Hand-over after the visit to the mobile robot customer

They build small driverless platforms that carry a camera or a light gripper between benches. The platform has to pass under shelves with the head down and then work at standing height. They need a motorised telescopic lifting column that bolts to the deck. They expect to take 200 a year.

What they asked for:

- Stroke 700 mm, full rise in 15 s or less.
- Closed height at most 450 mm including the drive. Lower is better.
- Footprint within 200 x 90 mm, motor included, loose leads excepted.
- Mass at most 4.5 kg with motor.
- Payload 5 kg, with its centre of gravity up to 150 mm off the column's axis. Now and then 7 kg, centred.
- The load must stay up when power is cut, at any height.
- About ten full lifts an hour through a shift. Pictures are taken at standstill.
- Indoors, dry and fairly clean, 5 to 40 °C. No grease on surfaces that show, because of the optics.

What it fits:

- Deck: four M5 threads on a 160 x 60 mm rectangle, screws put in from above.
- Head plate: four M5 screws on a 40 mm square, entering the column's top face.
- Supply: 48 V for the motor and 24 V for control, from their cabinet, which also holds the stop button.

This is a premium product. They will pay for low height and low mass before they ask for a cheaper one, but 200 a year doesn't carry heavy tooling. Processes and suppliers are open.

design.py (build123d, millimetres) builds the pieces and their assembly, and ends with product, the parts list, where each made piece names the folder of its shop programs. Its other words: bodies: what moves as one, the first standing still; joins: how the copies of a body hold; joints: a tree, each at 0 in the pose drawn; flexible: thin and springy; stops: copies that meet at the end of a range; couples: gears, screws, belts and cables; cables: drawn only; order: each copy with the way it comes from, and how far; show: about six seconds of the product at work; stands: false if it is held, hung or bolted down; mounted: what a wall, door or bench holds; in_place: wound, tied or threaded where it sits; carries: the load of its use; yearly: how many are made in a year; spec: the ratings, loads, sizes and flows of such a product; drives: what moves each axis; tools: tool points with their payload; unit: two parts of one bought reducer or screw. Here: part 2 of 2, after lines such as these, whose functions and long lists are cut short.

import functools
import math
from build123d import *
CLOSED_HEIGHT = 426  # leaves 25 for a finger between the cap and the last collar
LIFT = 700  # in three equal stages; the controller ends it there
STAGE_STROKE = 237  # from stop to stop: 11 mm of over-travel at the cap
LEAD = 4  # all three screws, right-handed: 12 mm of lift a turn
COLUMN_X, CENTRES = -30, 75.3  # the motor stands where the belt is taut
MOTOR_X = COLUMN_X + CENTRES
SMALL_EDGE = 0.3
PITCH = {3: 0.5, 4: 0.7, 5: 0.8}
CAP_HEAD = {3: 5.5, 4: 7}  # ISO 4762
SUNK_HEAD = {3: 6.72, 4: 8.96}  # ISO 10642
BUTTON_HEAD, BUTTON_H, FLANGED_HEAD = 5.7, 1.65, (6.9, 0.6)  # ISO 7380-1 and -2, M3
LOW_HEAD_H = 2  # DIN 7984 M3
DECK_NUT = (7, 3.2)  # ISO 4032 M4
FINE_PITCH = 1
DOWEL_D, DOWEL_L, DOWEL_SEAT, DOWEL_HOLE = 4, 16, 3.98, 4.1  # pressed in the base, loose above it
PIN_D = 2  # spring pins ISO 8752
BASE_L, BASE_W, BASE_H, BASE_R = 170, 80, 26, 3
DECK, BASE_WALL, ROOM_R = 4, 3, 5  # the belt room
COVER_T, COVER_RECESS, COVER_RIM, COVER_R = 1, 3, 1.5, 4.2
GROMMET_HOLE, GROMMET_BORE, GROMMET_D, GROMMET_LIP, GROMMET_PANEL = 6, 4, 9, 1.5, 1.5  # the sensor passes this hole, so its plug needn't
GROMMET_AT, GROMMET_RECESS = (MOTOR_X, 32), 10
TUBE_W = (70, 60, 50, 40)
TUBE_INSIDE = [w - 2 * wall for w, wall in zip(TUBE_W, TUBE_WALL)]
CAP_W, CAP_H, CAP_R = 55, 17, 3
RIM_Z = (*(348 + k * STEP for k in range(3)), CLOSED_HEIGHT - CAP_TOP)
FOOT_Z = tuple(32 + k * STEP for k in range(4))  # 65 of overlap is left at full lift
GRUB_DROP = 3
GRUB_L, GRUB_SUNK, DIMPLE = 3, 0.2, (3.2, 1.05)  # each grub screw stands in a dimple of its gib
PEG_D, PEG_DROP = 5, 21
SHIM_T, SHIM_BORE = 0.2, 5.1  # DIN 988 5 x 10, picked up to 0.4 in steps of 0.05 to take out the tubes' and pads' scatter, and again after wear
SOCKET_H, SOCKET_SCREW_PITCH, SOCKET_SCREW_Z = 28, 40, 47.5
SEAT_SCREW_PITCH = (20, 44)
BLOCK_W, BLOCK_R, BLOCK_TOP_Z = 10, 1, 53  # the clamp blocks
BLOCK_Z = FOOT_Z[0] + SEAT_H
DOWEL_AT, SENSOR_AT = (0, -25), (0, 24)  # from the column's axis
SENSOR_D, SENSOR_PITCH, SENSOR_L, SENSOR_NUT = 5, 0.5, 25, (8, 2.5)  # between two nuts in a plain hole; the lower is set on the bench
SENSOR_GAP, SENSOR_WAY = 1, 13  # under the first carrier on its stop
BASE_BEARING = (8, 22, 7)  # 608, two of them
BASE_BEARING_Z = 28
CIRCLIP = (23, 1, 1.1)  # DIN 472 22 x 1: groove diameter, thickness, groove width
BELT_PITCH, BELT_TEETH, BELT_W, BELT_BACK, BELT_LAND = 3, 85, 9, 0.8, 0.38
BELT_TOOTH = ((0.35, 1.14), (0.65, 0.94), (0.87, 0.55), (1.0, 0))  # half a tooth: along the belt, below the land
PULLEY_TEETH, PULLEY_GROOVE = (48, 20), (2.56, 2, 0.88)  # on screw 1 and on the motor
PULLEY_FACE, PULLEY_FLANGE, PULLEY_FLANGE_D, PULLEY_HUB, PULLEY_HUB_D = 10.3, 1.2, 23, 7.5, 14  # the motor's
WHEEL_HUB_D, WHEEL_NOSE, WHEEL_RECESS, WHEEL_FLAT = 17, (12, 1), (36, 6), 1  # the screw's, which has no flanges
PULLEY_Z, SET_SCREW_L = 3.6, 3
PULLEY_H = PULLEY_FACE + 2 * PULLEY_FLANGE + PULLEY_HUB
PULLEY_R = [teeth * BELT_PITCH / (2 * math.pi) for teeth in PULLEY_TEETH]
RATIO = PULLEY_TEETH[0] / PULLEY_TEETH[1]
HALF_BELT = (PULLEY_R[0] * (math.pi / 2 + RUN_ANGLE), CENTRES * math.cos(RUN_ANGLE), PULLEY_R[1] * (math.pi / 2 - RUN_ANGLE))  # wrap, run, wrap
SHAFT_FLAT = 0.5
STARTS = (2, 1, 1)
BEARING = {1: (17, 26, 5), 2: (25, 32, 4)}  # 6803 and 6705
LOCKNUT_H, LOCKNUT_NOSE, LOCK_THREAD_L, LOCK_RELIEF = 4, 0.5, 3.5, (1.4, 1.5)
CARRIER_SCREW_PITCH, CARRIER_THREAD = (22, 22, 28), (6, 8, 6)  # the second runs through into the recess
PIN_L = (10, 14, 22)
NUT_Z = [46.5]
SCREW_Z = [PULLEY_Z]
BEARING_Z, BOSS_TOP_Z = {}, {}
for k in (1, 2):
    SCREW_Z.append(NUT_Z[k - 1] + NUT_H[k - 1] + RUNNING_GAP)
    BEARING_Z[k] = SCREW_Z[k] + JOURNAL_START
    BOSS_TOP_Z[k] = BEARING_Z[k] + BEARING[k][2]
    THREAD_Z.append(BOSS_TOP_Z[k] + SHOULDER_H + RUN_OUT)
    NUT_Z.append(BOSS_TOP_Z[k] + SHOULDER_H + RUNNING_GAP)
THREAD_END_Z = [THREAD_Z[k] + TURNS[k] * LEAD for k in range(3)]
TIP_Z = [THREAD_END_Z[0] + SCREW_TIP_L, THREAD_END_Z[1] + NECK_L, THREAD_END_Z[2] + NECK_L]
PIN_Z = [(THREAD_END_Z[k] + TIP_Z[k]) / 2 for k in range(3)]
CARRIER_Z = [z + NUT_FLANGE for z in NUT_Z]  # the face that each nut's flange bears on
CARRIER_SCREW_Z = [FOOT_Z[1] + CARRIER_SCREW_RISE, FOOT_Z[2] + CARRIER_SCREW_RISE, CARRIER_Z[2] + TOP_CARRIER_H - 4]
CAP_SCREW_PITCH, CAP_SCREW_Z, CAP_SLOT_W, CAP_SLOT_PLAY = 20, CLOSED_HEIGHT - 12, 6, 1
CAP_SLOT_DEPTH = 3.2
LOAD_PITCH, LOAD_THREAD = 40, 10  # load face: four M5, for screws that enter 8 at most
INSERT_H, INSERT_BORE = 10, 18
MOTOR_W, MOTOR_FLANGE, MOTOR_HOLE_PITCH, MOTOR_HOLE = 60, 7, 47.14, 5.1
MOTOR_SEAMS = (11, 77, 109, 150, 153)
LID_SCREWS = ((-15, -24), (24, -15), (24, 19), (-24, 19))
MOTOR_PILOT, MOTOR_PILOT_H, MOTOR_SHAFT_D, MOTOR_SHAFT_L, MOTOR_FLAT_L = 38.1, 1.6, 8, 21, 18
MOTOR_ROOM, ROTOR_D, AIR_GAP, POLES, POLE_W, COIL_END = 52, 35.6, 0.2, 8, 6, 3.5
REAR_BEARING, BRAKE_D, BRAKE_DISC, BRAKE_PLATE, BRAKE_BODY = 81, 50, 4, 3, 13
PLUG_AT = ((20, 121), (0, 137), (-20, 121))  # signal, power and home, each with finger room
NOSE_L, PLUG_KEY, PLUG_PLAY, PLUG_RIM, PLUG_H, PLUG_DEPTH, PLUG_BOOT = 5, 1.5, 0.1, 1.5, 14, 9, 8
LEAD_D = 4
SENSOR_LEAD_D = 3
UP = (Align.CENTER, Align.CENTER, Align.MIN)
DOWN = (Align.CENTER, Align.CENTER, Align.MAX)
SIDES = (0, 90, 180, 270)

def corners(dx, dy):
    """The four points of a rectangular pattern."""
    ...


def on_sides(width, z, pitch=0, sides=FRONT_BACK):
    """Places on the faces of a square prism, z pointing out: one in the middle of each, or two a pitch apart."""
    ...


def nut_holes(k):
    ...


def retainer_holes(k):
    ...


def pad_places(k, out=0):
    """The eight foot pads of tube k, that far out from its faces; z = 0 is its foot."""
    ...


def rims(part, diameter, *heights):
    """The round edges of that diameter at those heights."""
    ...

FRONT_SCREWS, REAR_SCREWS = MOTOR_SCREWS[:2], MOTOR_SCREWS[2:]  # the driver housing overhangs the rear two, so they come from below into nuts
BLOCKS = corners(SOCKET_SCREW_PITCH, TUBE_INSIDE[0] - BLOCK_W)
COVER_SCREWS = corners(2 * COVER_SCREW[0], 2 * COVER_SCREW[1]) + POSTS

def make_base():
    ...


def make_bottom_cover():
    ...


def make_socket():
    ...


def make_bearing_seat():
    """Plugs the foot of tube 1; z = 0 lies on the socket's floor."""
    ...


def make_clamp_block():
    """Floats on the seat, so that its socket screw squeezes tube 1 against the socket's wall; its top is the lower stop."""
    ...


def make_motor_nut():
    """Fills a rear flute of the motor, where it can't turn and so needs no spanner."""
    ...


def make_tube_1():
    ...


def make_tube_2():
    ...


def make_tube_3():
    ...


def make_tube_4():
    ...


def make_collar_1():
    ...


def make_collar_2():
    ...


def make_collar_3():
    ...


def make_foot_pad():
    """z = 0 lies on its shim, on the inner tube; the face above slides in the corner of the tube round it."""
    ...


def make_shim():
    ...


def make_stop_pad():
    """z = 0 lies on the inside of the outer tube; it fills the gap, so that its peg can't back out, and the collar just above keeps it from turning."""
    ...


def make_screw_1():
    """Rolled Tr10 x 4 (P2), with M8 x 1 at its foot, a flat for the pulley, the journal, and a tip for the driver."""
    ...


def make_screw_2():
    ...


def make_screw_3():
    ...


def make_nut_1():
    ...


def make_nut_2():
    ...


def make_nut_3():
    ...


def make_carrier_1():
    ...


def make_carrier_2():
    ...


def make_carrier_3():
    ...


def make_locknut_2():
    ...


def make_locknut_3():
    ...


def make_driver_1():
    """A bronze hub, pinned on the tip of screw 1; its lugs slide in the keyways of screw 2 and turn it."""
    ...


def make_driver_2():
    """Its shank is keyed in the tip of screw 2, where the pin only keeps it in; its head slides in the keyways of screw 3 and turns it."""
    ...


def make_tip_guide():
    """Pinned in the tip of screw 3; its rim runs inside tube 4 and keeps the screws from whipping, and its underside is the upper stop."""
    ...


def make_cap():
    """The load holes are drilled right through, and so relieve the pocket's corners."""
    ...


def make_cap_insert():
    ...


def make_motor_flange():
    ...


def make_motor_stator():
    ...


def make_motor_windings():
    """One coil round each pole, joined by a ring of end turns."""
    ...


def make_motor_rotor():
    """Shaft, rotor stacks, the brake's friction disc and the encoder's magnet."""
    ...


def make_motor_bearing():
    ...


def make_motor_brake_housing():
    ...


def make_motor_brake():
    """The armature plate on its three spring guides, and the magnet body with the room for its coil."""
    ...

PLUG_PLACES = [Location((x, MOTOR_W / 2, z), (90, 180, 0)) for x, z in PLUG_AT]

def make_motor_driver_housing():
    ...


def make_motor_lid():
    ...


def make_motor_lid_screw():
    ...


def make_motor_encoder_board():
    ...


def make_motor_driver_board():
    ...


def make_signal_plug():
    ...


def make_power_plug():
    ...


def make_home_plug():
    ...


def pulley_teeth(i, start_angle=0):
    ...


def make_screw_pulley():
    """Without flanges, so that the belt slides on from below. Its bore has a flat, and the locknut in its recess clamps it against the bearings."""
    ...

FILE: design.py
def make_motor_pulley():
    """Teeth below, hub above, with one set screw on the shaft's flat and one square to it."""
    with BuildPart() as part:
        with BuildSketch(Plane.XY.offset(PULLEY_FLANGE)):
            add(pulley_teeth(1, 180 / PULLEY_TEETH[1]))
        extrude(amount=PULLEY_FACE)
        with Locations((0, 0, 0), (0, 0, PULLEY_FLANGE + PULLEY_FACE)):
            Cylinder(PULLEY_FLANGE_D / 2, PULLEY_FLANGE, align=UP)
        with Locations((0, 0, PULLEY_H)):
            Cylinder(PULLEY_HUB_D / 2, PULLEY_HUB, align=DOWN)
        Hole(MOTOR_SHAFT_D / 2)
        with Locations(*on_sides(0, PULLEY_H - PULLEY_HUB / 2, sides=SIDES[1:3])):
            Cylinder(3 / 2, PULLEY_HUB_D, align=UP, mode=Mode.SUBTRACT)
    return part.part


def belt_point(s, h):
    """The point s along the belt's pitch line, either way from the far side of the screw's pulley, and h outside it."""
    wrap, run, _ = HALF_BELT
    first, straight, last = min(abs(s), wrap), min(max(abs(s) - wrap, 0), run), max(abs(s) - wrap - run, 0)
    angle = math.pi - first / PULLEY_R[0] - last / PULLEY_R[1]
    radius = PULLEY_R[0] + (PULLEY_R[1] - PULLEY_R[0]) * straight / run + h
    return CENTRES * straight / run + radius * math.cos(angle), math.copysign(radius * math.sin(angle), s)


def make_belt():
    tooth = [(-u, depth) for u, depth in BELT_TOOTH[::-1]] + list(BELT_TOOTH)
    wrap, run, _ = HALF_BELT
    half = sum(HALF_BELT)
    back = [belt_point(s, BELT_BACK) for s in (-wrap, 0, wrap, wrap + run, half, -wrap - run)]
    with BuildPart() as belt:
        with BuildSketch():
            with BuildLine():
                ThreePointArc(back[:3])
                Line(back[2:4])
                ThreePointArc(back[3:])
                Line(back[5], back[0])
            make_face()
            inside = [belt_point((2 * i + 1 - BELT_TEETH) * half / BELT_TEETH + u, -BELT_LAND - depth) for i in range(BELT_TEETH) for u, depth in tooth]
            Polygon(*inside[::-1], align=None, mode=Mode.SUBTRACT)
        extrude(amount=BELT_W / 2, both=True)
    return belt.part


def inner_ring(bore, outside, width):
    with BuildPart() as ring:
        Cylinder((bore + 0.32 * (outside - bore)) / 2, width, align=UP)
        Hole(bore / 2)
        chamfer(rims(ring, bore, 0, width), SMALL_EDGE)
    return ring.part


def outer_ring(bore, outside, width):
    """With the balls and shields."""
    with BuildPart() as ring:
        Cylinder(outside / 2, width, align=UP)
        chamfer(ring.edges().filter_by(GeomType.CIRCLE), SMALL_EDGE)
        Hole((bore + 0.32 * (outside - bore)) / 2 + 0.05)
    return ring.part


def make_circlip():
    r, thickness = CIRCLIP[0] / 2, CIRCLIP[1]
    with BuildPart() as clip:
        with BuildSketch():
            Circle(r)
            with Locations((0, -0.5)):
                Circle(r - 2, mode=Mode.SUBTRACT)
            with Locations((-4.3, -8.2), (4.3, -8.2)):
                Circle(2.1)
                Circle(1, mode=Mode.SUBTRACT)
            Rectangle(5.1, 2 * r, align=(Align.CENTER, Align.MAX), mode=Mode.SUBTRACT)
        extrude(amount=thickness)
    return clip.part


def make_home_sensor():
    with BuildPart() as sensor:
        Cylinder(SENSOR_D / 2, SENSOR_L, align=DOWN)
        chamfer(sensor.edges().filter_by(GeomType.CIRCLE), SMALL_EDGE)
    return sensor.part


def make_grommet():
    with BuildPart() as grommet:
        with Locations((0, 0, GROMMET_LIP), (0, 0, -GROMMET_PANEL)):
            Cylinder(GROMMET_D / 2, GROMMET_LIP, align=DOWN)
        fillet(grommet.edges().filter_by(GeomType.CIRCLE), SMALL_EDGE)
        Cylinder(GROMMET_HOLE / 2, GROMMET_PANEL, align=DOWN)
        Hole(GROMMET_BORE / 2)
    return grommet.part


def socket_screw(head, d, length):
    """A screw with a hexagon socket; head is cap, low, sunk, button, flanged or grub."""
    r = d / 2
    top, key, outline = {
        "cap": (d, d / 2 + 1, [(CAP_HEAD[d] / 2, 0), (CAP_HEAD[d] / 2, 0.9 * d), (0.45 * CAP_HEAD[d], d)]),
        "low": (LOW_HEAD_H, 2, [(CAP_HEAD[d] / 2, 0), (CAP_HEAD[d] / 2, 0.9 * LOW_HEAD_H), (0.46 * CAP_HEAD[d], LOW_HEAD_H)]),
        "sunk": (0, d / 2 + 0.5, [(SUNK_HEAD[d] / 2, 0)]),
        "button": (BUTTON_H, 2, [(BUTTON_HEAD / 2, 0), (BUTTON_HEAD / 2, 0.25), (2.5, 0.8), (1.9, 1.35), (1.3, BUTTON_H)]),
        "flanged": (BUTTON_H, 2, [(FLANGED_HEAD[0] / 2, 0), (FLANGED_HEAD[0] / 2, FLANGED_HEAD[1]), (2.6, FLANGED_HEAD[1]), (1.9, 1.35), (1.3, BUTTON_H)]),
        "grub": (0, d / 2, []),
    }[head]
    neck = r - SUNK_HEAD[d] / 2 if head == "sunk" else 0
    with BuildPart() as screw:
        with BuildSketch(Plane.XZ):
            Polygon((0, -length), (0.8 * r, -length), (r, 0.2 * r - length), (r, neck), *outline, (0, top), align=None)
        revolve(axis=Axis.Z)
        with BuildSketch(Plane.XY.offset(top)):
            RegularPolygon(key / 2, 6, major_radius=False)
        extrude(amount=-0.45 * d, mode=Mode.SUBTRACT)
    return screw.part


def hex_nut(d, flats, height):
    with BuildPart() as part:
        with BuildSketch():
            RegularPolygon(flats / 2, 6, major_radius=False)
        extrude(amount=height)
        with BuildSketch(Plane.XZ):
            Polygon((d / 2, 0), (flats / 2, 0), (flats * 0.6, height / 4), (flats * 0.6, height * 3 / 4), (flats / 2, height), (d / 2, height), align=None)
        revolve(axis=Axis.Z, mode=Mode.INTERSECT)
    return part.part


def make_dowel():
    with BuildPart() as dowel:
        Cylinder(DOWEL_D / 2, DOWEL_L, align=UP)
        chamfer(dowel.edges().filter_by(GeomType.CIRCLE), 0.1 * DOWEL_D)
    return dowel.part


def spring_pin(length):
    with BuildPart() as pin:
        Cylinder(PIN_D / 2, length)
        chamfer(pin.edges().filter_by(GeomType.CIRCLE), 0.2)
        Hole(0.3 * PIN_D)
        Box(0.24, PIN_D, length, align=(Align.CENTER, Align.MAX, Align.CENTER), mode=Mode.SUBTRACT)
    return pin.part


def column(z=0, x=0, y=0):
    """A place measured from the column's axis."""
    return Location((COLUMN_X + x, y, z))


MOTOR = Location((MOTOR_X, 0, BASE_H))
OVER = Rot(180, 0, 0)
SET_SCREW_Z = PULLEY_Z + PULLEY_H - PULLEY_HUB / 2


def set_screws():
    """The motor pulley's two set screws: the first on the flat, the second on the round."""
    return [Pos(MOTOR_X, 0, 0) * on_sides(MOTOR_SHAFT_D + 2 * (SET_SCREW_L - flat), SET_SCREW_Z, sides=[a])[0] for a, flat in zip(SIDES[1:3], (SHAFT_FLAT, 0))]


if __name__ == "__main__":
    foot_pad, shim, stop_pad, clamp_block = make_foot_pad(), make_shim(), make_stop_pad(), make_clamp_block()
    motor_bearing, lid_screw, motor_nut = make_motor_bearing(), make_motor_lid_screw(), make_motor_nut()
    base_inner, base_outer = inner_ring(*BASE_BEARING), outer_ring(*BASE_BEARING)
    sensor_nut, deck_nut = hex_nut(SENSOR_D, *SENSOR_NUT), hex_nut(4, *DECK_NUT)
    grub, set_screw, button = socket_screw("grub", 3, GRUB_L), socket_screw("grub", 3, SET_SCREW_L), socket_screw("button", 3, 6)
    carrier_screw, bearing_screw = socket_screw("low", 3, 6), socket_screw("flanged", 3, 6)
    nut_screw, wall_screw = socket_screw("sunk", 3, 10), socket_screw("sunk", 4, 16)
    cap_screw, motor_screw, seat_screw = socket_screw("cap", 3, 12), socket_screw("cap", 4, 16), socket_screw("cap", 4, 20)
    assembly = Compound(children=[
        Location() * make_base(),  # Base-1
        Location((0, 0, COVER_RECESS - COVER_T)) * make_bottom_cover(),  # Bottom cover-1
        *[Location((x, y, COVER_RECESS - COVER_T)) * OVER * button for x, y in COVER_SCREWS],  # Cover screw
        Location((*GROMMET_AT, BASE_H - DECK + GROMMET_PANEL)) * make_grommet(),  # Grommet-1
        column(BASE_H - DECK, *DOWEL_AT) * make_dowel(),  # Dowel-1
        column(BASE_H) * make_socket(),  # Socket-1
        *[column() * place * wall_screw for place in on_sides(BASE_W, SOCKET_SCREW_Z, SOCKET_SCREW_PITCH)],  # Socket screw
        column(FOOT_Z[0]) * make_bearing_seat(),  # Bearing seat-1
        *[column(BLOCK_Z, x, y) * clamp_block for x, y in BLOCKS],  # Clamp block
        *[column(BASE_H - DECK, x, y) * OVER * seat_screw for x, y in corners(*SEAT_SCREW_PITCH)],  # Seat screw
        *[column(BASE_BEARING_Z + i * BASE_BEARING[2]) * base_outer for i in range(2)],  # Base bearing outer ring
        *[column(BASE_BEARING_Z + i * BASE_BEARING[2]) * base_inner for i in range(2)],  # Base bearing inner ring
        column(BASE_BEARING_Z + 2 * BASE_BEARING[2]) * make_circlip(),  # Circlip-1
        column(BLOCK_TOP_Z - SENSOR_GAP, *SENSOR_AT) * make_home_sensor(),  # Home sensor-1
        *[column(z, *SENSOR_AT) * sensor_nut for z in (FOOT_Z[0] - SENSOR_NUT[1], BLOCK_Z)],  # Sensor nut
        column(FOOT_Z[0]) * make_tube_1(),  # Tube 1-1
        column(FOOT_Z[1]) * make_tube_2(),  # Tube 2-1
        column(FOOT_Z[2]) * make_tube_3(),  # Tube 3-1
        column(FOOT_Z[3]) * make_tube_4(),  # Tube 4-1
        column(RIM_Z[0]) * make_collar_1(),  # Collar 1-1
        column(RIM_Z[1]) * make_collar_2(),  # Collar 2-1
        column(RIM_Z[2]) * make_collar_3(),  # Collar 3-1
        *[column() * place * grub for k in range(3) for place in on_sides(TUBE_W[k] - 2 * GRUB_SUNK, RIM_Z[k] - GRUB_DROP, sides=SIDES)],  # Collar screw
        *[column() * place * stop_pad for k in range(2) for place in on_sides(TUBE_INSIDE[k], RIM_Z[k] - PEG_DROP)],  # Stop pad
        *[column(FOOT_Z[k]) * place * foot_pad for k in (1, 2, 3) for place in pad_places(k, SHIM_T)],  # Foot pad
        *[column(FOOT_Z[k]) * place * shim for k in (1, 2, 3) for place in pad_places(k)],  # Shim
        column(SCREW_Z[0]) * make_screw_1(),  # Screw 1-1
        column(SCREW_Z[1]) * make_screw_2(),  # Screw 2-1
        column(SCREW_Z[2]) * make_screw_3(),  # Screw 3-1
        column(NUT_Z[0]) * make_nut_1(),  # Nut 1-1
        column(NUT_Z[1]) * make_nut_2(),  # Nut 2-1
        column(NUT_Z[2]) * make_nut_3(),  # Nut 3-1
        *[column(NUT_Z[k], x, y) * OVER * nut_screw for k in range(3) for x, y in nut_holes(k)],  # Nut screw
        column(CARRIER_Z[0]) * make_carrier_1(),  # Carrier 1-1
        column(CARRIER_Z[1]) * make_carrier_2(),  # Carrier 2-1
        column(CARRIER_Z[2]) * make_carrier_3(),  # Carrier 3-1
        *[column() * place * carrier_screw for k in range(3) for place in on_sides(TUBE_W[k + 1], CARRIER_SCREW_Z[k], CARRIER_SCREW_PITCH[k])],  # Carrier screw
        column(BEARING_Z[1]) * outer_ring(*BEARING[1]),  # Bearing 2 outer ring-1
        column(BEARING_Z[1]) * inner_ring(*BEARING[1]),  # Bearing 2 inner ring-1
        column(BEARING_Z[2]) * outer_ring(*BEARING[2]),  # Bearing 3 outer ring-1
        column(BEARING_Z[2]) * inner_ring(*BEARING[2]),  # Bearing 3 inner ring-1
        *[column(BOSS_TOP_Z[k], x, y) * bearing_screw for k in BEARING for x, y in retainer_holes(k)],  # Bearing screw
        column(PULLEY_Z + WHEEL_RECESS[1] - LOCKNUT_H) * hex_nut(BASE_BEARING[0], 13, LOCKNUT_H),  # Locknut 1-1
        column(BEARING_Z[1] - LOCKNUT_H) * make_locknut_2(),  # Locknut 2-1
        column(BEARING_Z[2] - LOCKNUT_H) * make_locknut_3(),  # Locknut 3-1
        column(THREAD_END_Z[0]) * make_driver_1(),  # Driver 1-1
        column(TIP_Z[1]) * make_driver_2(),  # Driver 2-1
        column(TIP_Z[2]) * make_tip_guide(),  # Tip guide-1
        column(PIN_Z[0]) * Rot(90, 0, 0) * spring_pin(PIN_L[0]),  # Spring pin 1-1
        column(PIN_Z[1]) * Rot(90, 0, 0) * spring_pin(PIN_L[1]),  # Spring pin 2-1
        column(PIN_Z[2]) * Rot(90, 0, 0) * spring_pin(PIN_L[2]),  # Spring pin 3-1
        column(RIM_Z[3] - INSERT_H) * make_cap_insert(),  # Cap insert-1
        column(CLOSED_HEIGHT - CAP_H) * make_cap(),  # Cap-1
        *[column() * place * cap_screw for place in on_sides(CAP_W - 2 * CAP_SLOT_DEPTH, CAP_SCREW_Z, CAP_SCREW_PITCH)],  # Cap screw
        column(PULLEY_Z) * make_screw_pulley(),  # Screw pulley-1
        Location((MOTOR_X, 0, PULLEY_Z)) * make_motor_pulley(),  # Motor pulley-1
        *[place * set_screw for place in set_screws()],  # Set screw
        column(PULLEY_Z + PULLEY_FLANGE + PULLEY_FACE / 2) * make_belt(),  # Belt-1
        MOTOR * make_motor_flange(),  # Motor flange-1
        MOTOR * make_motor_stator(),  # Motor stator-1
        MOTOR * make_motor_windings(),  # Motor windings-1
        MOTOR * make_motor_rotor(),  # Motor rotor-1
        *[MOTOR * Pos(0, 0, z) * motor_bearing for z in (0, REAR_BEARING)],  # Motor bearing
        MOTOR * make_motor_brake_housing(),  # Motor brake housing-1
        MOTOR * make_motor_brake(),  # Motor brake-1
        MOTOR * make_motor_driver_housing(),  # Motor driver housing-1
        MOTOR * make_motor_encoder_board(),  # Motor encoder board-1
        MOTOR * make_motor_driver_board(),  # Motor driver board-1
        MOTOR * make_motor_lid(),  # Motor lid-1
        *[MOTOR * Pos(x, y, MOTOR_SEAMS[-1] - AIR_GAP) * lid_screw for x, y in LID_SCREWS],  # Motor lid screw
        *[Location((x, y, BASE_H + MOTOR_FLANGE)) * motor_screw for x, y in FRONT_SCREWS],  # Motor screw
        *[Location((x, y, BASE_H - DECK)) * OVER * motor_screw for x, y in REAR_SCREWS],  # Motor screw
        *[Location((x, y, BASE_H + MOTOR_FLANGE), (0, 0, a)) * motor_nut for (x, y), a in zip(REAR_SCREWS, SIDES)],  # Motor nut
        *[Location((x, y, BASE_H - DECK)) * OVER * deck_nut for x, y in FRONT_SCREWS],  # Deck nut
        MOTOR * PLUG_PLACES[0] * make_signal_plug(),  # Signal plug-1
        MOTOR * PLUG_PLACES[1] * make_power_plug(),  # Power plug-1
        MOTOR * PLUG_PLACES[2] * make_home_plug(),  # Home plug-1
    ])


def copies(name, first, count=1):
    return [f"{name}-{i}" for i in range(first, first + count)]


def ones(*names):
    return [f"{name}-1" for name in names]


def made(name, material, finish, **more):
    return {name: {"folder": name.lower().replace(" ", "_"), "material": material, "finish": finish, **more}}


def thread(male, d, pitch, start, end):
    return {"male": male, "d": d, "pitch": pitch, "from": list(start), "to": list(end)}


ALUMINIUM = "aluminium 6061-T6"
ACETAL = "acetal (POM)"  # nuts, pads and collars are of its PTFE-filled bearing grade
CARBON = "phenolic laminate"
BLACK, BLUE, CARBON_BLACK = "#15171a anodised aluminium", "#1e9bf0 plastic", "#222426 plastic"
MOTOR_UNIT = "closed-loop stepper motor NEMA 24, 60 x 153, D shaft 8, 2 N m holding, 1.1 N m at 720 rpm, 48 V 4 A, with 24 V 1 N m spring brake, encoder and driver"
MOTOR_PIECES = {  # material, finish, grams of each
    "Motor flange": ("die-cast aluminium", "#1b1d20 paint", 65),
    "Motor stator": ("laminated steel", "#1b1d20 paint", 520),
    "Motor windings": ("copper", "copper", 160),
    "Motor rotor": ("steel", "ground steel", 360),
    "Motor bearing": ("bearing steel", "ground steel", 12),
    "Motor brake housing": ("die-cast aluminium", "#1b1d20 paint", 100),
    "Motor brake": ("mild steel S235", "zinc steel", 180),
    "Motor driver housing": ("aluminium", "#1b1d20 paint", 125),
    "Motor encoder board": ("FR4", "green plastic", 12),
    "Motor driver board": ("FR4", "green plastic", 26),
    "Motor lid": ("aluminium", "#1b1d20 paint", 26),
    "Motor lid screw": ("stainless steel", "stainless steel", 0.4),
}
MOTOR_COPIES = [c for name in MOTOR_PIECES for c in copies(name, 1, {"Motor bearing": 2, "Motor lid screw": 4}.get(name, 1))]
SCREW_UNIT = f"lead screw Tr10x4 P2 stub, {TIP_Z[0] - SCREW_Z[0]:.0f} long, stainless, with flanged polymer nut; ends and flange machined to order"
BRIGHT = {"finish": "stainless steel"}
AXIS, UPWARD, DOWNWARD = [COLUMN_X, 0, 0], [0, 0, 1], [0, 0, -1]
OUTWARD = ([0, -1, 0], [1, 0, 0], [0, 1, 0], [-1, 0, 0])
TRAVEL = [0, STAGE_STROKE]
MM_A_DEGREE = -LEAD / 360
RATED_TORQUE, PEAK_TORQUE, MOTOR_RPM = 750, 950, 720  # at the motor, N mm, as the driver limits them for the belt; it homes with a third of the first
EFFICIENCY = 0.23  # belt, three nuts and two sliding drivers at a friction of 0.2; threads and keyways are greased, the guides run dry
PAYLOAD_KG, PAYLOAD_OFFSET = 5, 150  # the rated load may overhang this far: 7.4 N m, which takes 0.42 N m at the motor at that friction
TIP_PIECES = ones("Driver 1", "Driver 2", "Tip guide")


def lift_force(torque):
    """Newtons on the first slide; the cap, which moves three times as far, gives a third of it."""
    return round(2 * math.pi * torque * RATIO * EFFICIENCY / LEAD)


def pulley_threads():
    z, bore = PULLEY_H - PULLEY_HUB / 2, MOTOR_SHAFT_D
    return [thread(False, 3, PITCH[3], (x * bore / 2, y * bore / 2, z), (x * PULLEY_HUB_D / 2, y * PULLEY_HUB_D / 2, z)) for x, y, _ in OUTWARD[1:3]]


def small_screw(name):
    return {"bought": f"{name} M3 x 6", "material": "stainless steel", "grams": 0.5, "threads": [thread(True, 3, PITCH[3], (0, 0, 0), (0, 0, -6))], **BRIGHT}


def tube_copies(k):
    """What is fast to tube k."""
    names = ones(f"Tube {k + 1}")
    if k > 0:
        names += ones(f"Carrier {k}", f"Nut {k}") + copies("Nut screw", 4 * k - 3, 4) + copies("Carrier screw", 4 * k - 3, 4)
        names += copies("Foot pad", 8 * k - 7, 8) + copies("Shim", 8 * k - 7, 8)
    if k < 3:
        names += ones(f"Collar {k + 1}") + copies("Collar screw", 4 * k + 1, 4)
    if k < 2:
        names += copies("Stop pad", 2 * k + 1, 2)
    if k in BEARING:
        names += ones(f"Bearing {k + 1} outer ring") + copies("Bearing screw", 4 * k - 3, 4)
    return names


def put(names, way, travel, **more):
    return {"put": [names] if isinstance(names, str) else names, "from": way, "travel": travel, **more}


def from_sides(name, first, ways, each=1):
    return [put(copies(name, first + i * each, each), way, 20) for i, way in enumerate(ways)]


def carrier_group(k):
    """A carrier with its nut."""
    steps = [{"put": ones(f"Carrier {k + 1}")}, put(f"Nut {k + 1}-1", DOWNWARD, 25), put(copies("Nut screw", 4 * k + 1, 4), DOWNWARD, 20)]
    return {"group": f"carrier {k + 1}", "steps": steps}


def spindle_group(k):
    """A hollow screw with its bearing and locknut."""
    n = k + 1
    steps = [{"put": ones(f"Screw {n}")}, put(ones(f"Bearing {n} inner ring", f"Bearing {n} outer ring"), DOWNWARD, 15), put(f"Locknut {n}-1", DOWNWARD, 10)]
    return {"group": f"spindle {n}", "steps": steps}


def stage_steps(k):
    """Screw k goes over the driver below it; its carrier is run down from the tip, and the tip is closed."""
    steps = [put(f"@spindle {k + 1}", UPWARD, 270), put(copies("Bearing screw", 4 * k - 3, 4), UPWARD, 40)] if k else [{"put": ones("Screw 1")}]
    steps.append(put(f"@carrier {k + 1}", UPWARD, TIP_Z[k] - NUT_Z[k] + 10, lead=LEAD, at=AXIS))
    return steps + [put(TIP_PIECES[k], UPWARD, 20), put(f"Spring pin {k + 1}-1", OUTWARD[0], 30)]


def tube_group(k):
    """A tube with its stop pads, pegged in from inside."""
    pads = [{"put": [pad], "path": [[-3 * v for v in way], [0, 0, 60]]} for pad, way in zip(copies("Stop pad", 2 * k + 1, 2), OUTWARD[::2])]
    return {"group": f"tube {k + 1}", "steps": [{"put": ones(f"Tube {k + 1}")}, *pads]}


def pad_group(n):
    return {"group": f"pad {n}", "steps": [{"put": [f"Foot pad-{n}"]}, put(f"Shim-{n}", [-v for v in OUTWARD[(n - 1) // 2 % 4]], 5)]}


def tube_steps(k):
    """Tube k goes over its carrier, is screwed to it, and gets its shimmed pads."""
    pads = [put([f"@pad {8 * k - 7 + 2 * i + j}" for j in range(2)], way, 20) for i, way in enumerate(OUTWARD)]
    return [put("@tube 2" if k == 1 else f"Tube {k + 1}-1", UPWARD, 380), *from_sides("Carrier screw", 4 * k - 3, OUTWARD[::2], 2), *pads]


def collar_steps(k):
    """The grub screws are turned in until each gib adds 2 N to the stage's drag."""
    return [put(f"Collar {k + 1}-1", UPWARD, 90), *from_sides("Collar screw", 4 * k + 1, OUTWARD)]


def boot(i):
    """Where the lead leaves plug i, downward."""
    return [MOTOR_X + PLUG_AT[i][0], (MOTOR_W + PLUG_DEPTH) / 2, BASE_H + PLUG_AT[i][1] - PLUG_H / 2 - PLUG_BOOT]


def cable(d, *points):
    return {"d": d, "finish": "#2a2c2c rubber", "through": [["frame", list(at), list(way)] for at, way in points]}


product = {
    "name": "Telescopic carbon fibre lifting column",
    "yearly": 200,
    "pieces": {
        **made("Base", ALUMINIUM, BLACK),
        **made("Bottom cover", "aluminium 5052-H32", BLACK),
        **made("Socket", ALUMINIUM, BLACK),
        **made("Bearing seat", ALUMINIUM, BLACK),
        **made("Clamp block", ALUMINIUM, BLACK),
        **made("Motor nut", ALUMINIUM, BLACK),
        **{name: piece for k in (1, 2, 3, 4) for name, piece in made(f"Tube {k}", CARBON, CARBON_BLACK).items()},
        **{name: piece for k in (1, 2, 3) for name, piece in made(f"Collar {k}", ACETAL, BLUE).items()},
        **{name: piece for k in (1, 2, 3) for name, piece in made(f"Carrier {k}", ALUMINIUM, "anodised aluminium").items()},
        **made("Foot pad", ACETAL, BLUE),
        **made("Stop pad", ACETAL, BLUE),
        **made("Screw 2", ALUMINIUM, "#6b6a60 anodised aluminium", threads=[thread(True, BEARING[1][0], FINE_PITCH, (0, 0, 0), (0, 0, LOCK_THREAD_L))]),
        **made("Screw 3", ALUMINIUM, "#6b6a60 anodised aluminium", threads=[thread(True, BEARING[2][0], FINE_PITCH, (0, 0, 0), (0, 0, LOCK_THREAD_L))]),
        **made("Locknut 2", "brass C360", "brass", threads=[thread(False, BEARING[1][0], FINE_PITCH, (0, 0, 0), (0, 0, LOCKNUT_H))]),
        **made("Locknut 3", "brass C360", "brass", threads=[thread(False, BEARING[2][0], FINE_PITCH, (0, 0, 0), (0, 0, LOCKNUT_H))]),
        **{name: piece for part in ("Nut 2", "Nut 3", "Driver 2", "Tip guide") for name, piece in made(part, ACETAL, "#e8e2c8 plastic").items()},
        **made("Driver 1", "phosphor bronze", "bronze"),
        **made("Cap", ALUMINIUM, BLACK),
        **made("Cap insert", ALUMINIUM, "anodised aluminium"),
        "Screw 1": {"bought": SCREW_UNIT, "material": "stainless steel 303", "finish": "stainless steel", "grams": 156,
                    "threads": [thread(True, BASE_BEARING[0], FINE_PITCH, (0, 0, 0), (0, 0, WHEEL_RECESS[1] + 2 * FINE_PITCH))]},
        "Nut 1": {"bought": SCREW_UNIT, "material": ACETAL, "finish": "#e8e2c8 plastic", "grams": 6},
        **{name: {"bought": MOTOR_UNIT, "material": material, "finish": finish, "grams": grams} for name, (material, finish, grams) in MOTOR_PIECES.items()},

        "Screw pulley": {"bought": "timing pulley HTD 3M, 48 teeth, 9 mm belt, without flanges, D bore 8; hub and recess machined to order", "material": "aluminium 6061", "finish": "aluminium", "grams": 40},
        "Motor pulley": {"bought": "timing pulley HTD 3M, 20 teeth, 9 mm belt, bore 8", "material": "aluminium 6061", "finish": "aluminium", "grams": 9.4, "threads": pulley_threads()},
        "Belt": {"bought": f"timing belt round-tooth 3 mm, 9 wide, endless, {BELT_TEETH * BELT_PITCH} long, {BELT_TEETH} teeth", "material": "rubber", "finish": "black rubber", "grams": 5, "flexible": True},
        "Base bearing outer ring": {"bought": "BEARING 608"},
        "Base bearing inner ring": {"bought": "BEARING 608"},
        "Bearing 2 outer ring": {"bought": "BEARING 6803"},
        "Bearing 2 inner ring": {"bought": "BEARING 6803"},
        "Bearing 3 outer ring": {"bought": "thin section ball bearing 6705, 25 x 32 x 4", "material": "bearing steel", "finish": "ground steel", "grams": 4.6},
        "Bearing 3 inner ring": {"bought": "thin section ball bearing 6705, 25 x 32 x 4", "material": "bearing steel", "finish": "ground steel", "grams": 2.6},
        "Circlip": {"bought": "bore circlip DIN 472 22 x 1, groove 23 x 1.1", "material": "spring steel", "finish": "blackened spring steel", "grams": 1, "flexible": True},
        "Shim": {"bought": "shim ring 5 x 10 x 0.2, steel, DIN 988", "material": "steel strip, cold rolled", "finish": "steel", "grams": 0.09},
        **{f"Spring pin {k + 1}": {"bought": f"slotted spring pin ISO 8752 2 x {length}", "material": "spring steel", "finish": "oiled spring steel", "grams": round(0.015 * length, 2), "flexible": True} for k, length in enumerate(PIN_L)},
        "Home sensor": {"bought": "inductive proximity sensor M5 x 0.5, 25 long, 3 mm range on steel and aluminium, 24 V 10 mA, PNP normally closed", "material": "stainless steel", "finish": "stainless steel", "grams": 4,
                        "threads": [thread(True, SENSOR_D, SENSOR_PITCH, (0, 0, 0), (0, 0, -SENSOR_L))]},
        "Power plug": {"bought": "keyed and latched right-angle plug, 2 poles, 60 V 8 A, moulded on its lead", "material": "PA6", "finish": "black plastic", "grams": 3},
        "Signal plug": {"bought": "keyed and latched right-angle plug, 8 poles, 30 V 2 A, moulded on its lead", "material": "PA6", "finish": "black plastic", "grams": 3},
        "Home plug": {"bought": "keyed and latched right-angle plug, 3 poles, 30 V 2 A, moulded on the sensor's lead", "material": "PA6", "finish": "black plastic", "grams": 3},
        "Grommet": {"bought": "rubber grommet for a 6 mm hole, 6 x 4, 1.5 mm panel", "material": "rubber", "finish": "black rubber", "grams": 0.2, "flexible": True},
        # The three locknuts, the sensor's nuts and the set, nut, bearing and carrier screws go in with medium thread-locker.
        "Sensor nut": {"bought": "ISO4035 M5x0.5", **BRIGHT},
        "Locknut 1": {"bought": "ISO4035 M8x1"},
        "Deck nut": {"bought": "ISO4032 M4", **BRIGHT},
        "Dowel": {"bought": "ISO2338 4x16"},
        "Cover screw": {"bought": "ISO7380 M3x6", **BRIGHT},
        "Carrier screw": small_screw("low head socket screw DIN 7984"),
        "Bearing screw": small_screw("flanged button head screw ISO 7380-2"),
        "Socket screw": {"bought": "ISO10642 M4x16", **BRIGHT},
        "Nut screw": {"bought": "ISO10642 M3x10", **BRIGHT},
        "Seat screw": {"bought": "ISO4762 M4x20", **BRIGHT},
        "Motor screw": {"bought": "ISO4762 M4x16", **BRIGHT},
        "Cap screw": {"bought": "ISO4762 M3x12", **BRIGHT},
        "Collar screw": {"bought": "ISO4026 M3x3", "finish": "blackened steel"},  # with a locking patch; it sets a gib and keeps the collar in
        "Set screw": {"bought": "ISO4026 M3x3", "finish": "blackened steel"},
    },
    "bodies": {
        "frame": ones("Base"),
        "stage 1": tube_copies(1),
        "stage 2": tube_copies(2),
        "stage 3": tube_copies(3) + ones("Cap", "Cap insert") + copies("Cap screw", 1, 4),
        "rotor": ones("Motor rotor", "Motor pulley") + copies("Set screw", 1, 2),
        "spindle 1": ones("Screw 1", "Locknut 1", "Screw pulley", "Driver 1", "Spring pin 1") + copies("Base bearing inner ring", 1, 2),
        "spindle 2": ones("Screw 2", "Locknut 2", "Bearing 2 inner ring", "Driver 2", "Spring pin 2"),
        "spindle 3": ones("Screw 3", "Locknut 3", "Bearing 3 inner ring", "Tip guide", "Spring pin 3"),
    },
    "joins": [
        ["Dowel-1", "Base-1", "press"],
        ["Cap insert-1", "Tube 4-1", "glue"],
        ["Grommet-1", "Base-1", "snap"],
        ["Circlip-1", "Bearing seat-1", "snap"],
        *[[f"Collar {k}-1", f"Tube {k}-1", "press"] for k in (1, 2, 3)],
        *[[f"Spring pin {k}-1", f"Screw {k}-1", "press"] for k in (1, 2, 3)],
        *[[f"Spring pin {k + 1}-1", part, "press"] for k, part in enumerate(TIP_PIECES)],
        *[[pad, f"Tube {k + 1}-1", "press"] for k in range(4) for pad in tube_copies(k) if "pad" in pad],
        *[[name, "Motor driver housing-1", "snap"] for name in ones("Signal plug", "Power plug", "Home plug")],
    ],
    "joints": [
        {"name": "lift", "type": "slide", "on": "frame", "moves": "stage 1", "at": [COLUMN_X, 0, RIM_Z[0]], "axis": UPWARD, "range": TRAVEL},
        {"name": "lift 2", "type": "slide", "on": "stage 1", "moves": "stage 2", "at": [COLUMN_X, 0, RIM_Z[1]], "axis": UPWARD, "range": TRAVEL},
        {"name": "lift 3", "type": "slide", "on": "stage 2", "moves": "stage 3", "at": [COLUMN_X, 0, RIM_Z[2]], "axis": UPWARD, "range": TRAVEL},
        {"name": "motor", "type": "hinge", "on": "frame", "moves": "rotor", "at": [MOTOR_X, 0, BASE_H], "axis": UPWARD},
        {"name": "screw 1", "type": "hinge", "on": "frame", "moves": "spindle 1", "at": [COLUMN_X, 0, BASE_BEARING_Z], "axis": UPWARD},
        {"name": "screw 2", "type": "hinge", "on": "stage 1", "moves": "spindle 2", "at": [COLUMN_X, 0, BEARING_Z[1]], "axis": UPWARD},
        {"name": "screw 3", "type": "hinge", "on": "stage 2", "moves": "spindle 3", "at": [COLUMN_X, 0, BEARING_Z[2]], "axis": UPWARD},
    ],
    "couples": [
        {"follows": "screw 1", "drive": "lift", "ratio": 1 / MM_A_DEGREE, "between": ones("Screw 1", "Nut 1"), "starts": STARTS[0], "unit": True},
        {"follows": "motor", "drive": "screw 1", "between": ones("Motor pulley", "Screw pulley"), "belt": "Belt-1"},
        {"follows": "screw 2", "drive": "screw 1", "ratio": 1, "between": ones("Screw 2", "Driver 1")},
        {"follows": "lift 2", "drive": "screw 2", "ratio": MM_A_DEGREE, "between": ones("Nut 2", "Screw 2")},
        {"follows": "screw 3", "drive": "screw 2", "ratio": 1, "between": ones("Screw 3", "Driver 2")},
        {"follows": "lift 3", "drive": "screw 3", "ratio": MM_A_DEGREE, "between": ones("Nut 3", "Screw 3")},
    ],
    "stops": [
        # Through the screws, each stops all three stages.
        {"joint": "lift", "at": 0, "between": ones("Carrier 1", "Clamp block")},
        {"joint": "lift", "at": STAGE_STROKE, "between": ones("Carrier 3", "Tip guide")},
    ],
    # The motor turns screw 1, and all three slides follow together; the drive stands on the first of them
    "drives": [{"joint": "lift", "by": ones("Motor stator", "Motor rotor"), "rated": lift_force(RATED_TORQUE), "peak": lift_force(PEAK_TORQUE), "speed": MOTOR_RPM / RATIO * LEAD / 60, "brake": True}],
    "tools": [{"on": "Cap-1", "at": [COLUMN_X, 0, CLOSED_HEIGHT], "payload_kg": PAYLOAD_KG}],
    "carries": [{"on": ["Cap-1"], "newtons": 69}],
    "stands": False,
    "mounted": ones("Base"),  # bolted down at its four corners
    # Supply and stop circuit; the controller and both supplies stand in a cabinet of their own.
    #   48 V 4 A, motor supply, fused at 5 A: power lead, 2 x 0.5 mm2, to the power plug and the two bridges on the driver board, which feed the windings.
    #   24 V 0.6 A, logic supply, fused at 1 A: signal lead, 8 x 0.08 mm2, to the signal plug; it also carries step, direction, enable, alarm and home.
    #   Brake, 24 V 0.25 A: switched by the driver board on a core of its own in the signal lead; it closes without current.
    #   Encoder, 5 V from the driver board: inside the motor, and read by its controller.
    #   Home sensor, 24 V 10 mA: sensor lead, 3 x 0.14 mm2, through the belt room and the grommet to the home plug, the driver's limit input;
    #     it is threaded sensor first, before the nuts go on.
    #   Stop button: on the cabinet; its contactor cuts the 48 V and the brake's core.
    "cables": [
        cable(LEAD_D, (boot(1), DOWNWARD), ((50, 45, 75), (0.2, 0.3, -1)), ((84, 55, 40), (1, 0, -0.25)), ((114, 55, 36.5), (1, 0, 0)), ((150, 55, 39.5), (1, 0, 0.2)), ((181, 55, 47.5), (1, 0, 0.25))),
        cable(LEAD_D, (boot(0), DOWNWARD), ((67, 42, 80), (0.1, 0.2, -1)), ((84, 50, 47), (1, 0, -0.6)), ((113, 50, 39.5), (1, 0, 0)), ((149, 50, 45), (1, 0, 0.25)), ((180, 50, 54), (1, 0, 0.25))),
        cable(SENSOR_LEAD_D, ((COLUMN_X + SENSOR_AT[0], SENSOR_AT[1], BLOCK_TOP_Z - SENSOR_GAP - SENSOR_L), DOWNWARD), ((-23, 30.5, 17), (1, 0.8, -0.2)), ((-12, 33.5, 15), (1, 0, -0.1)),
              ((15, 33, 10), (1, 0, -0.1)), ((32, GROMMET_AT[1], 8), (1, 0, 0)), ((*GROMMET_AT, 20), UPWARD), ((*GROMMET_AT, 35), UPWARD), (boot(2), UPWARD)),
    ],
    "order": [
        *[carrier_group(k) for k in range(3)],
        *[spindle_group(k) for k in BEARING],
        *[tube_group(k) for k in range(2)],
        *[pad_group(n) for n in range(1, 25)],
        {"group": "seat", "steps": [
            {"put": ones("Bearing seat")},
            put(ones("Base bearing outer ring", "Base bearing inner ring"), UPWARD, 30),
            put(["Base bearing outer ring-2", "Base bearing inner ring-2"], UPWARD, 30),
            put("Circlip-1", UPWARD, 20),
            put(copies("Clamp block", 1, 4), UPWARD, 15),
        ]},
        {"group": "sensor", "steps": [{"put": ones("Home sensor")}, put("Sensor nut-1", UPWARD, 30)]},
        # The core holds together by its threads, and is carried by tube 2.
        {"group": "core", "steps": [*[step for k in range(3) for step in stage_steps(k)], *[step for k in (3, 2, 1) for step in tube_steps(k)]]},
        {"group": "motor", "steps": [{"put": MOTOR_COPIES}, put("Motor pulley-1", DOWNWARD, 25), *from_sides("Set screw", 1, OUTWARD[1:3])]},
        {"put": ones("Base")},
        put("Dowel-1", UPWARD, 10),
        put("Socket-1", UPWARD, 20),
        put("@seat", UPWARD, 40),
        put(copies("Seat screw", 1, 4), DOWNWARD, 45),
        put("@sensor", DOWNWARD, 60),
        put("Sensor nut-2", UPWARD, 15),
        put("Grommet-1", UPWARD, 10),
        put("@core", UPWARD, 60),
        put("Screw pulley-1", DOWNWARD, 30),
        put("Locknut 1-1", DOWNWARD, 15),
        put("@tube 1", UPWARD, 400),
        *from_sides("Socket screw", 1, OUTWARD[::2], 2),
        *[step for k in range(3) for step in collar_steps(k)],
        put("Cap insert-1", UPWARD, 15),
        put("Cap-1", UPWARD, 15),
        *from_sides("Cap screw", 1, OUTWARD[::2], 2),
        put("@motor", UPWARD, 30),
        # With the motor slid in, the slack belt is hooked over its pulley and pushed up on to the flangeless one; the motor is then pulled out with 60 N.
        {"put": ones("Belt"), "in_place": "wound"},
        put(copies("Motor screw", 1, 2), UPWARD, 165),
        put(copies("Deck nut", 1, 2), DOWNWARD, 30),
        put(copies("Motor nut", 1, 2), OUTWARD[2], 20),
        put(copies("Motor screw", 3, 2), DOWNWARD, 40),
        put("Bottom cover-1", DOWNWARD, 10),
        put(copies("Cover screw", 1, 6), DOWNWARD, 12),
        put(ones("Signal plug", "Power plug", "Home plug"), OUTWARD[2], 15),
    ],
    "show": [{"move": {"lift": LIFT / 3}, "seconds": 3}, {"move": {"lift": LIFT / 6}, "seconds": 1.5}, {"move": {"lift": 0}, "seconds": 1.5}],
    "spec": {
        "size": [BASE_L, BASE_W, CLOSED_HEIGHT],
        "grams": 3600,
        "volts": 48,
        "loads": [{"on": "Cap-1", "newtons": round(9.81 * PAYLOAD_KG), "way": DOWNWARD, "at": [COLUMN_X + PAYLOAD_OFFSET, 0, CLOSED_HEIGHT]}],
        "mates": [["Cap-1", f"holes {LOAD_PITCH}"], ["Cap-1", "M5"]],
    },
}
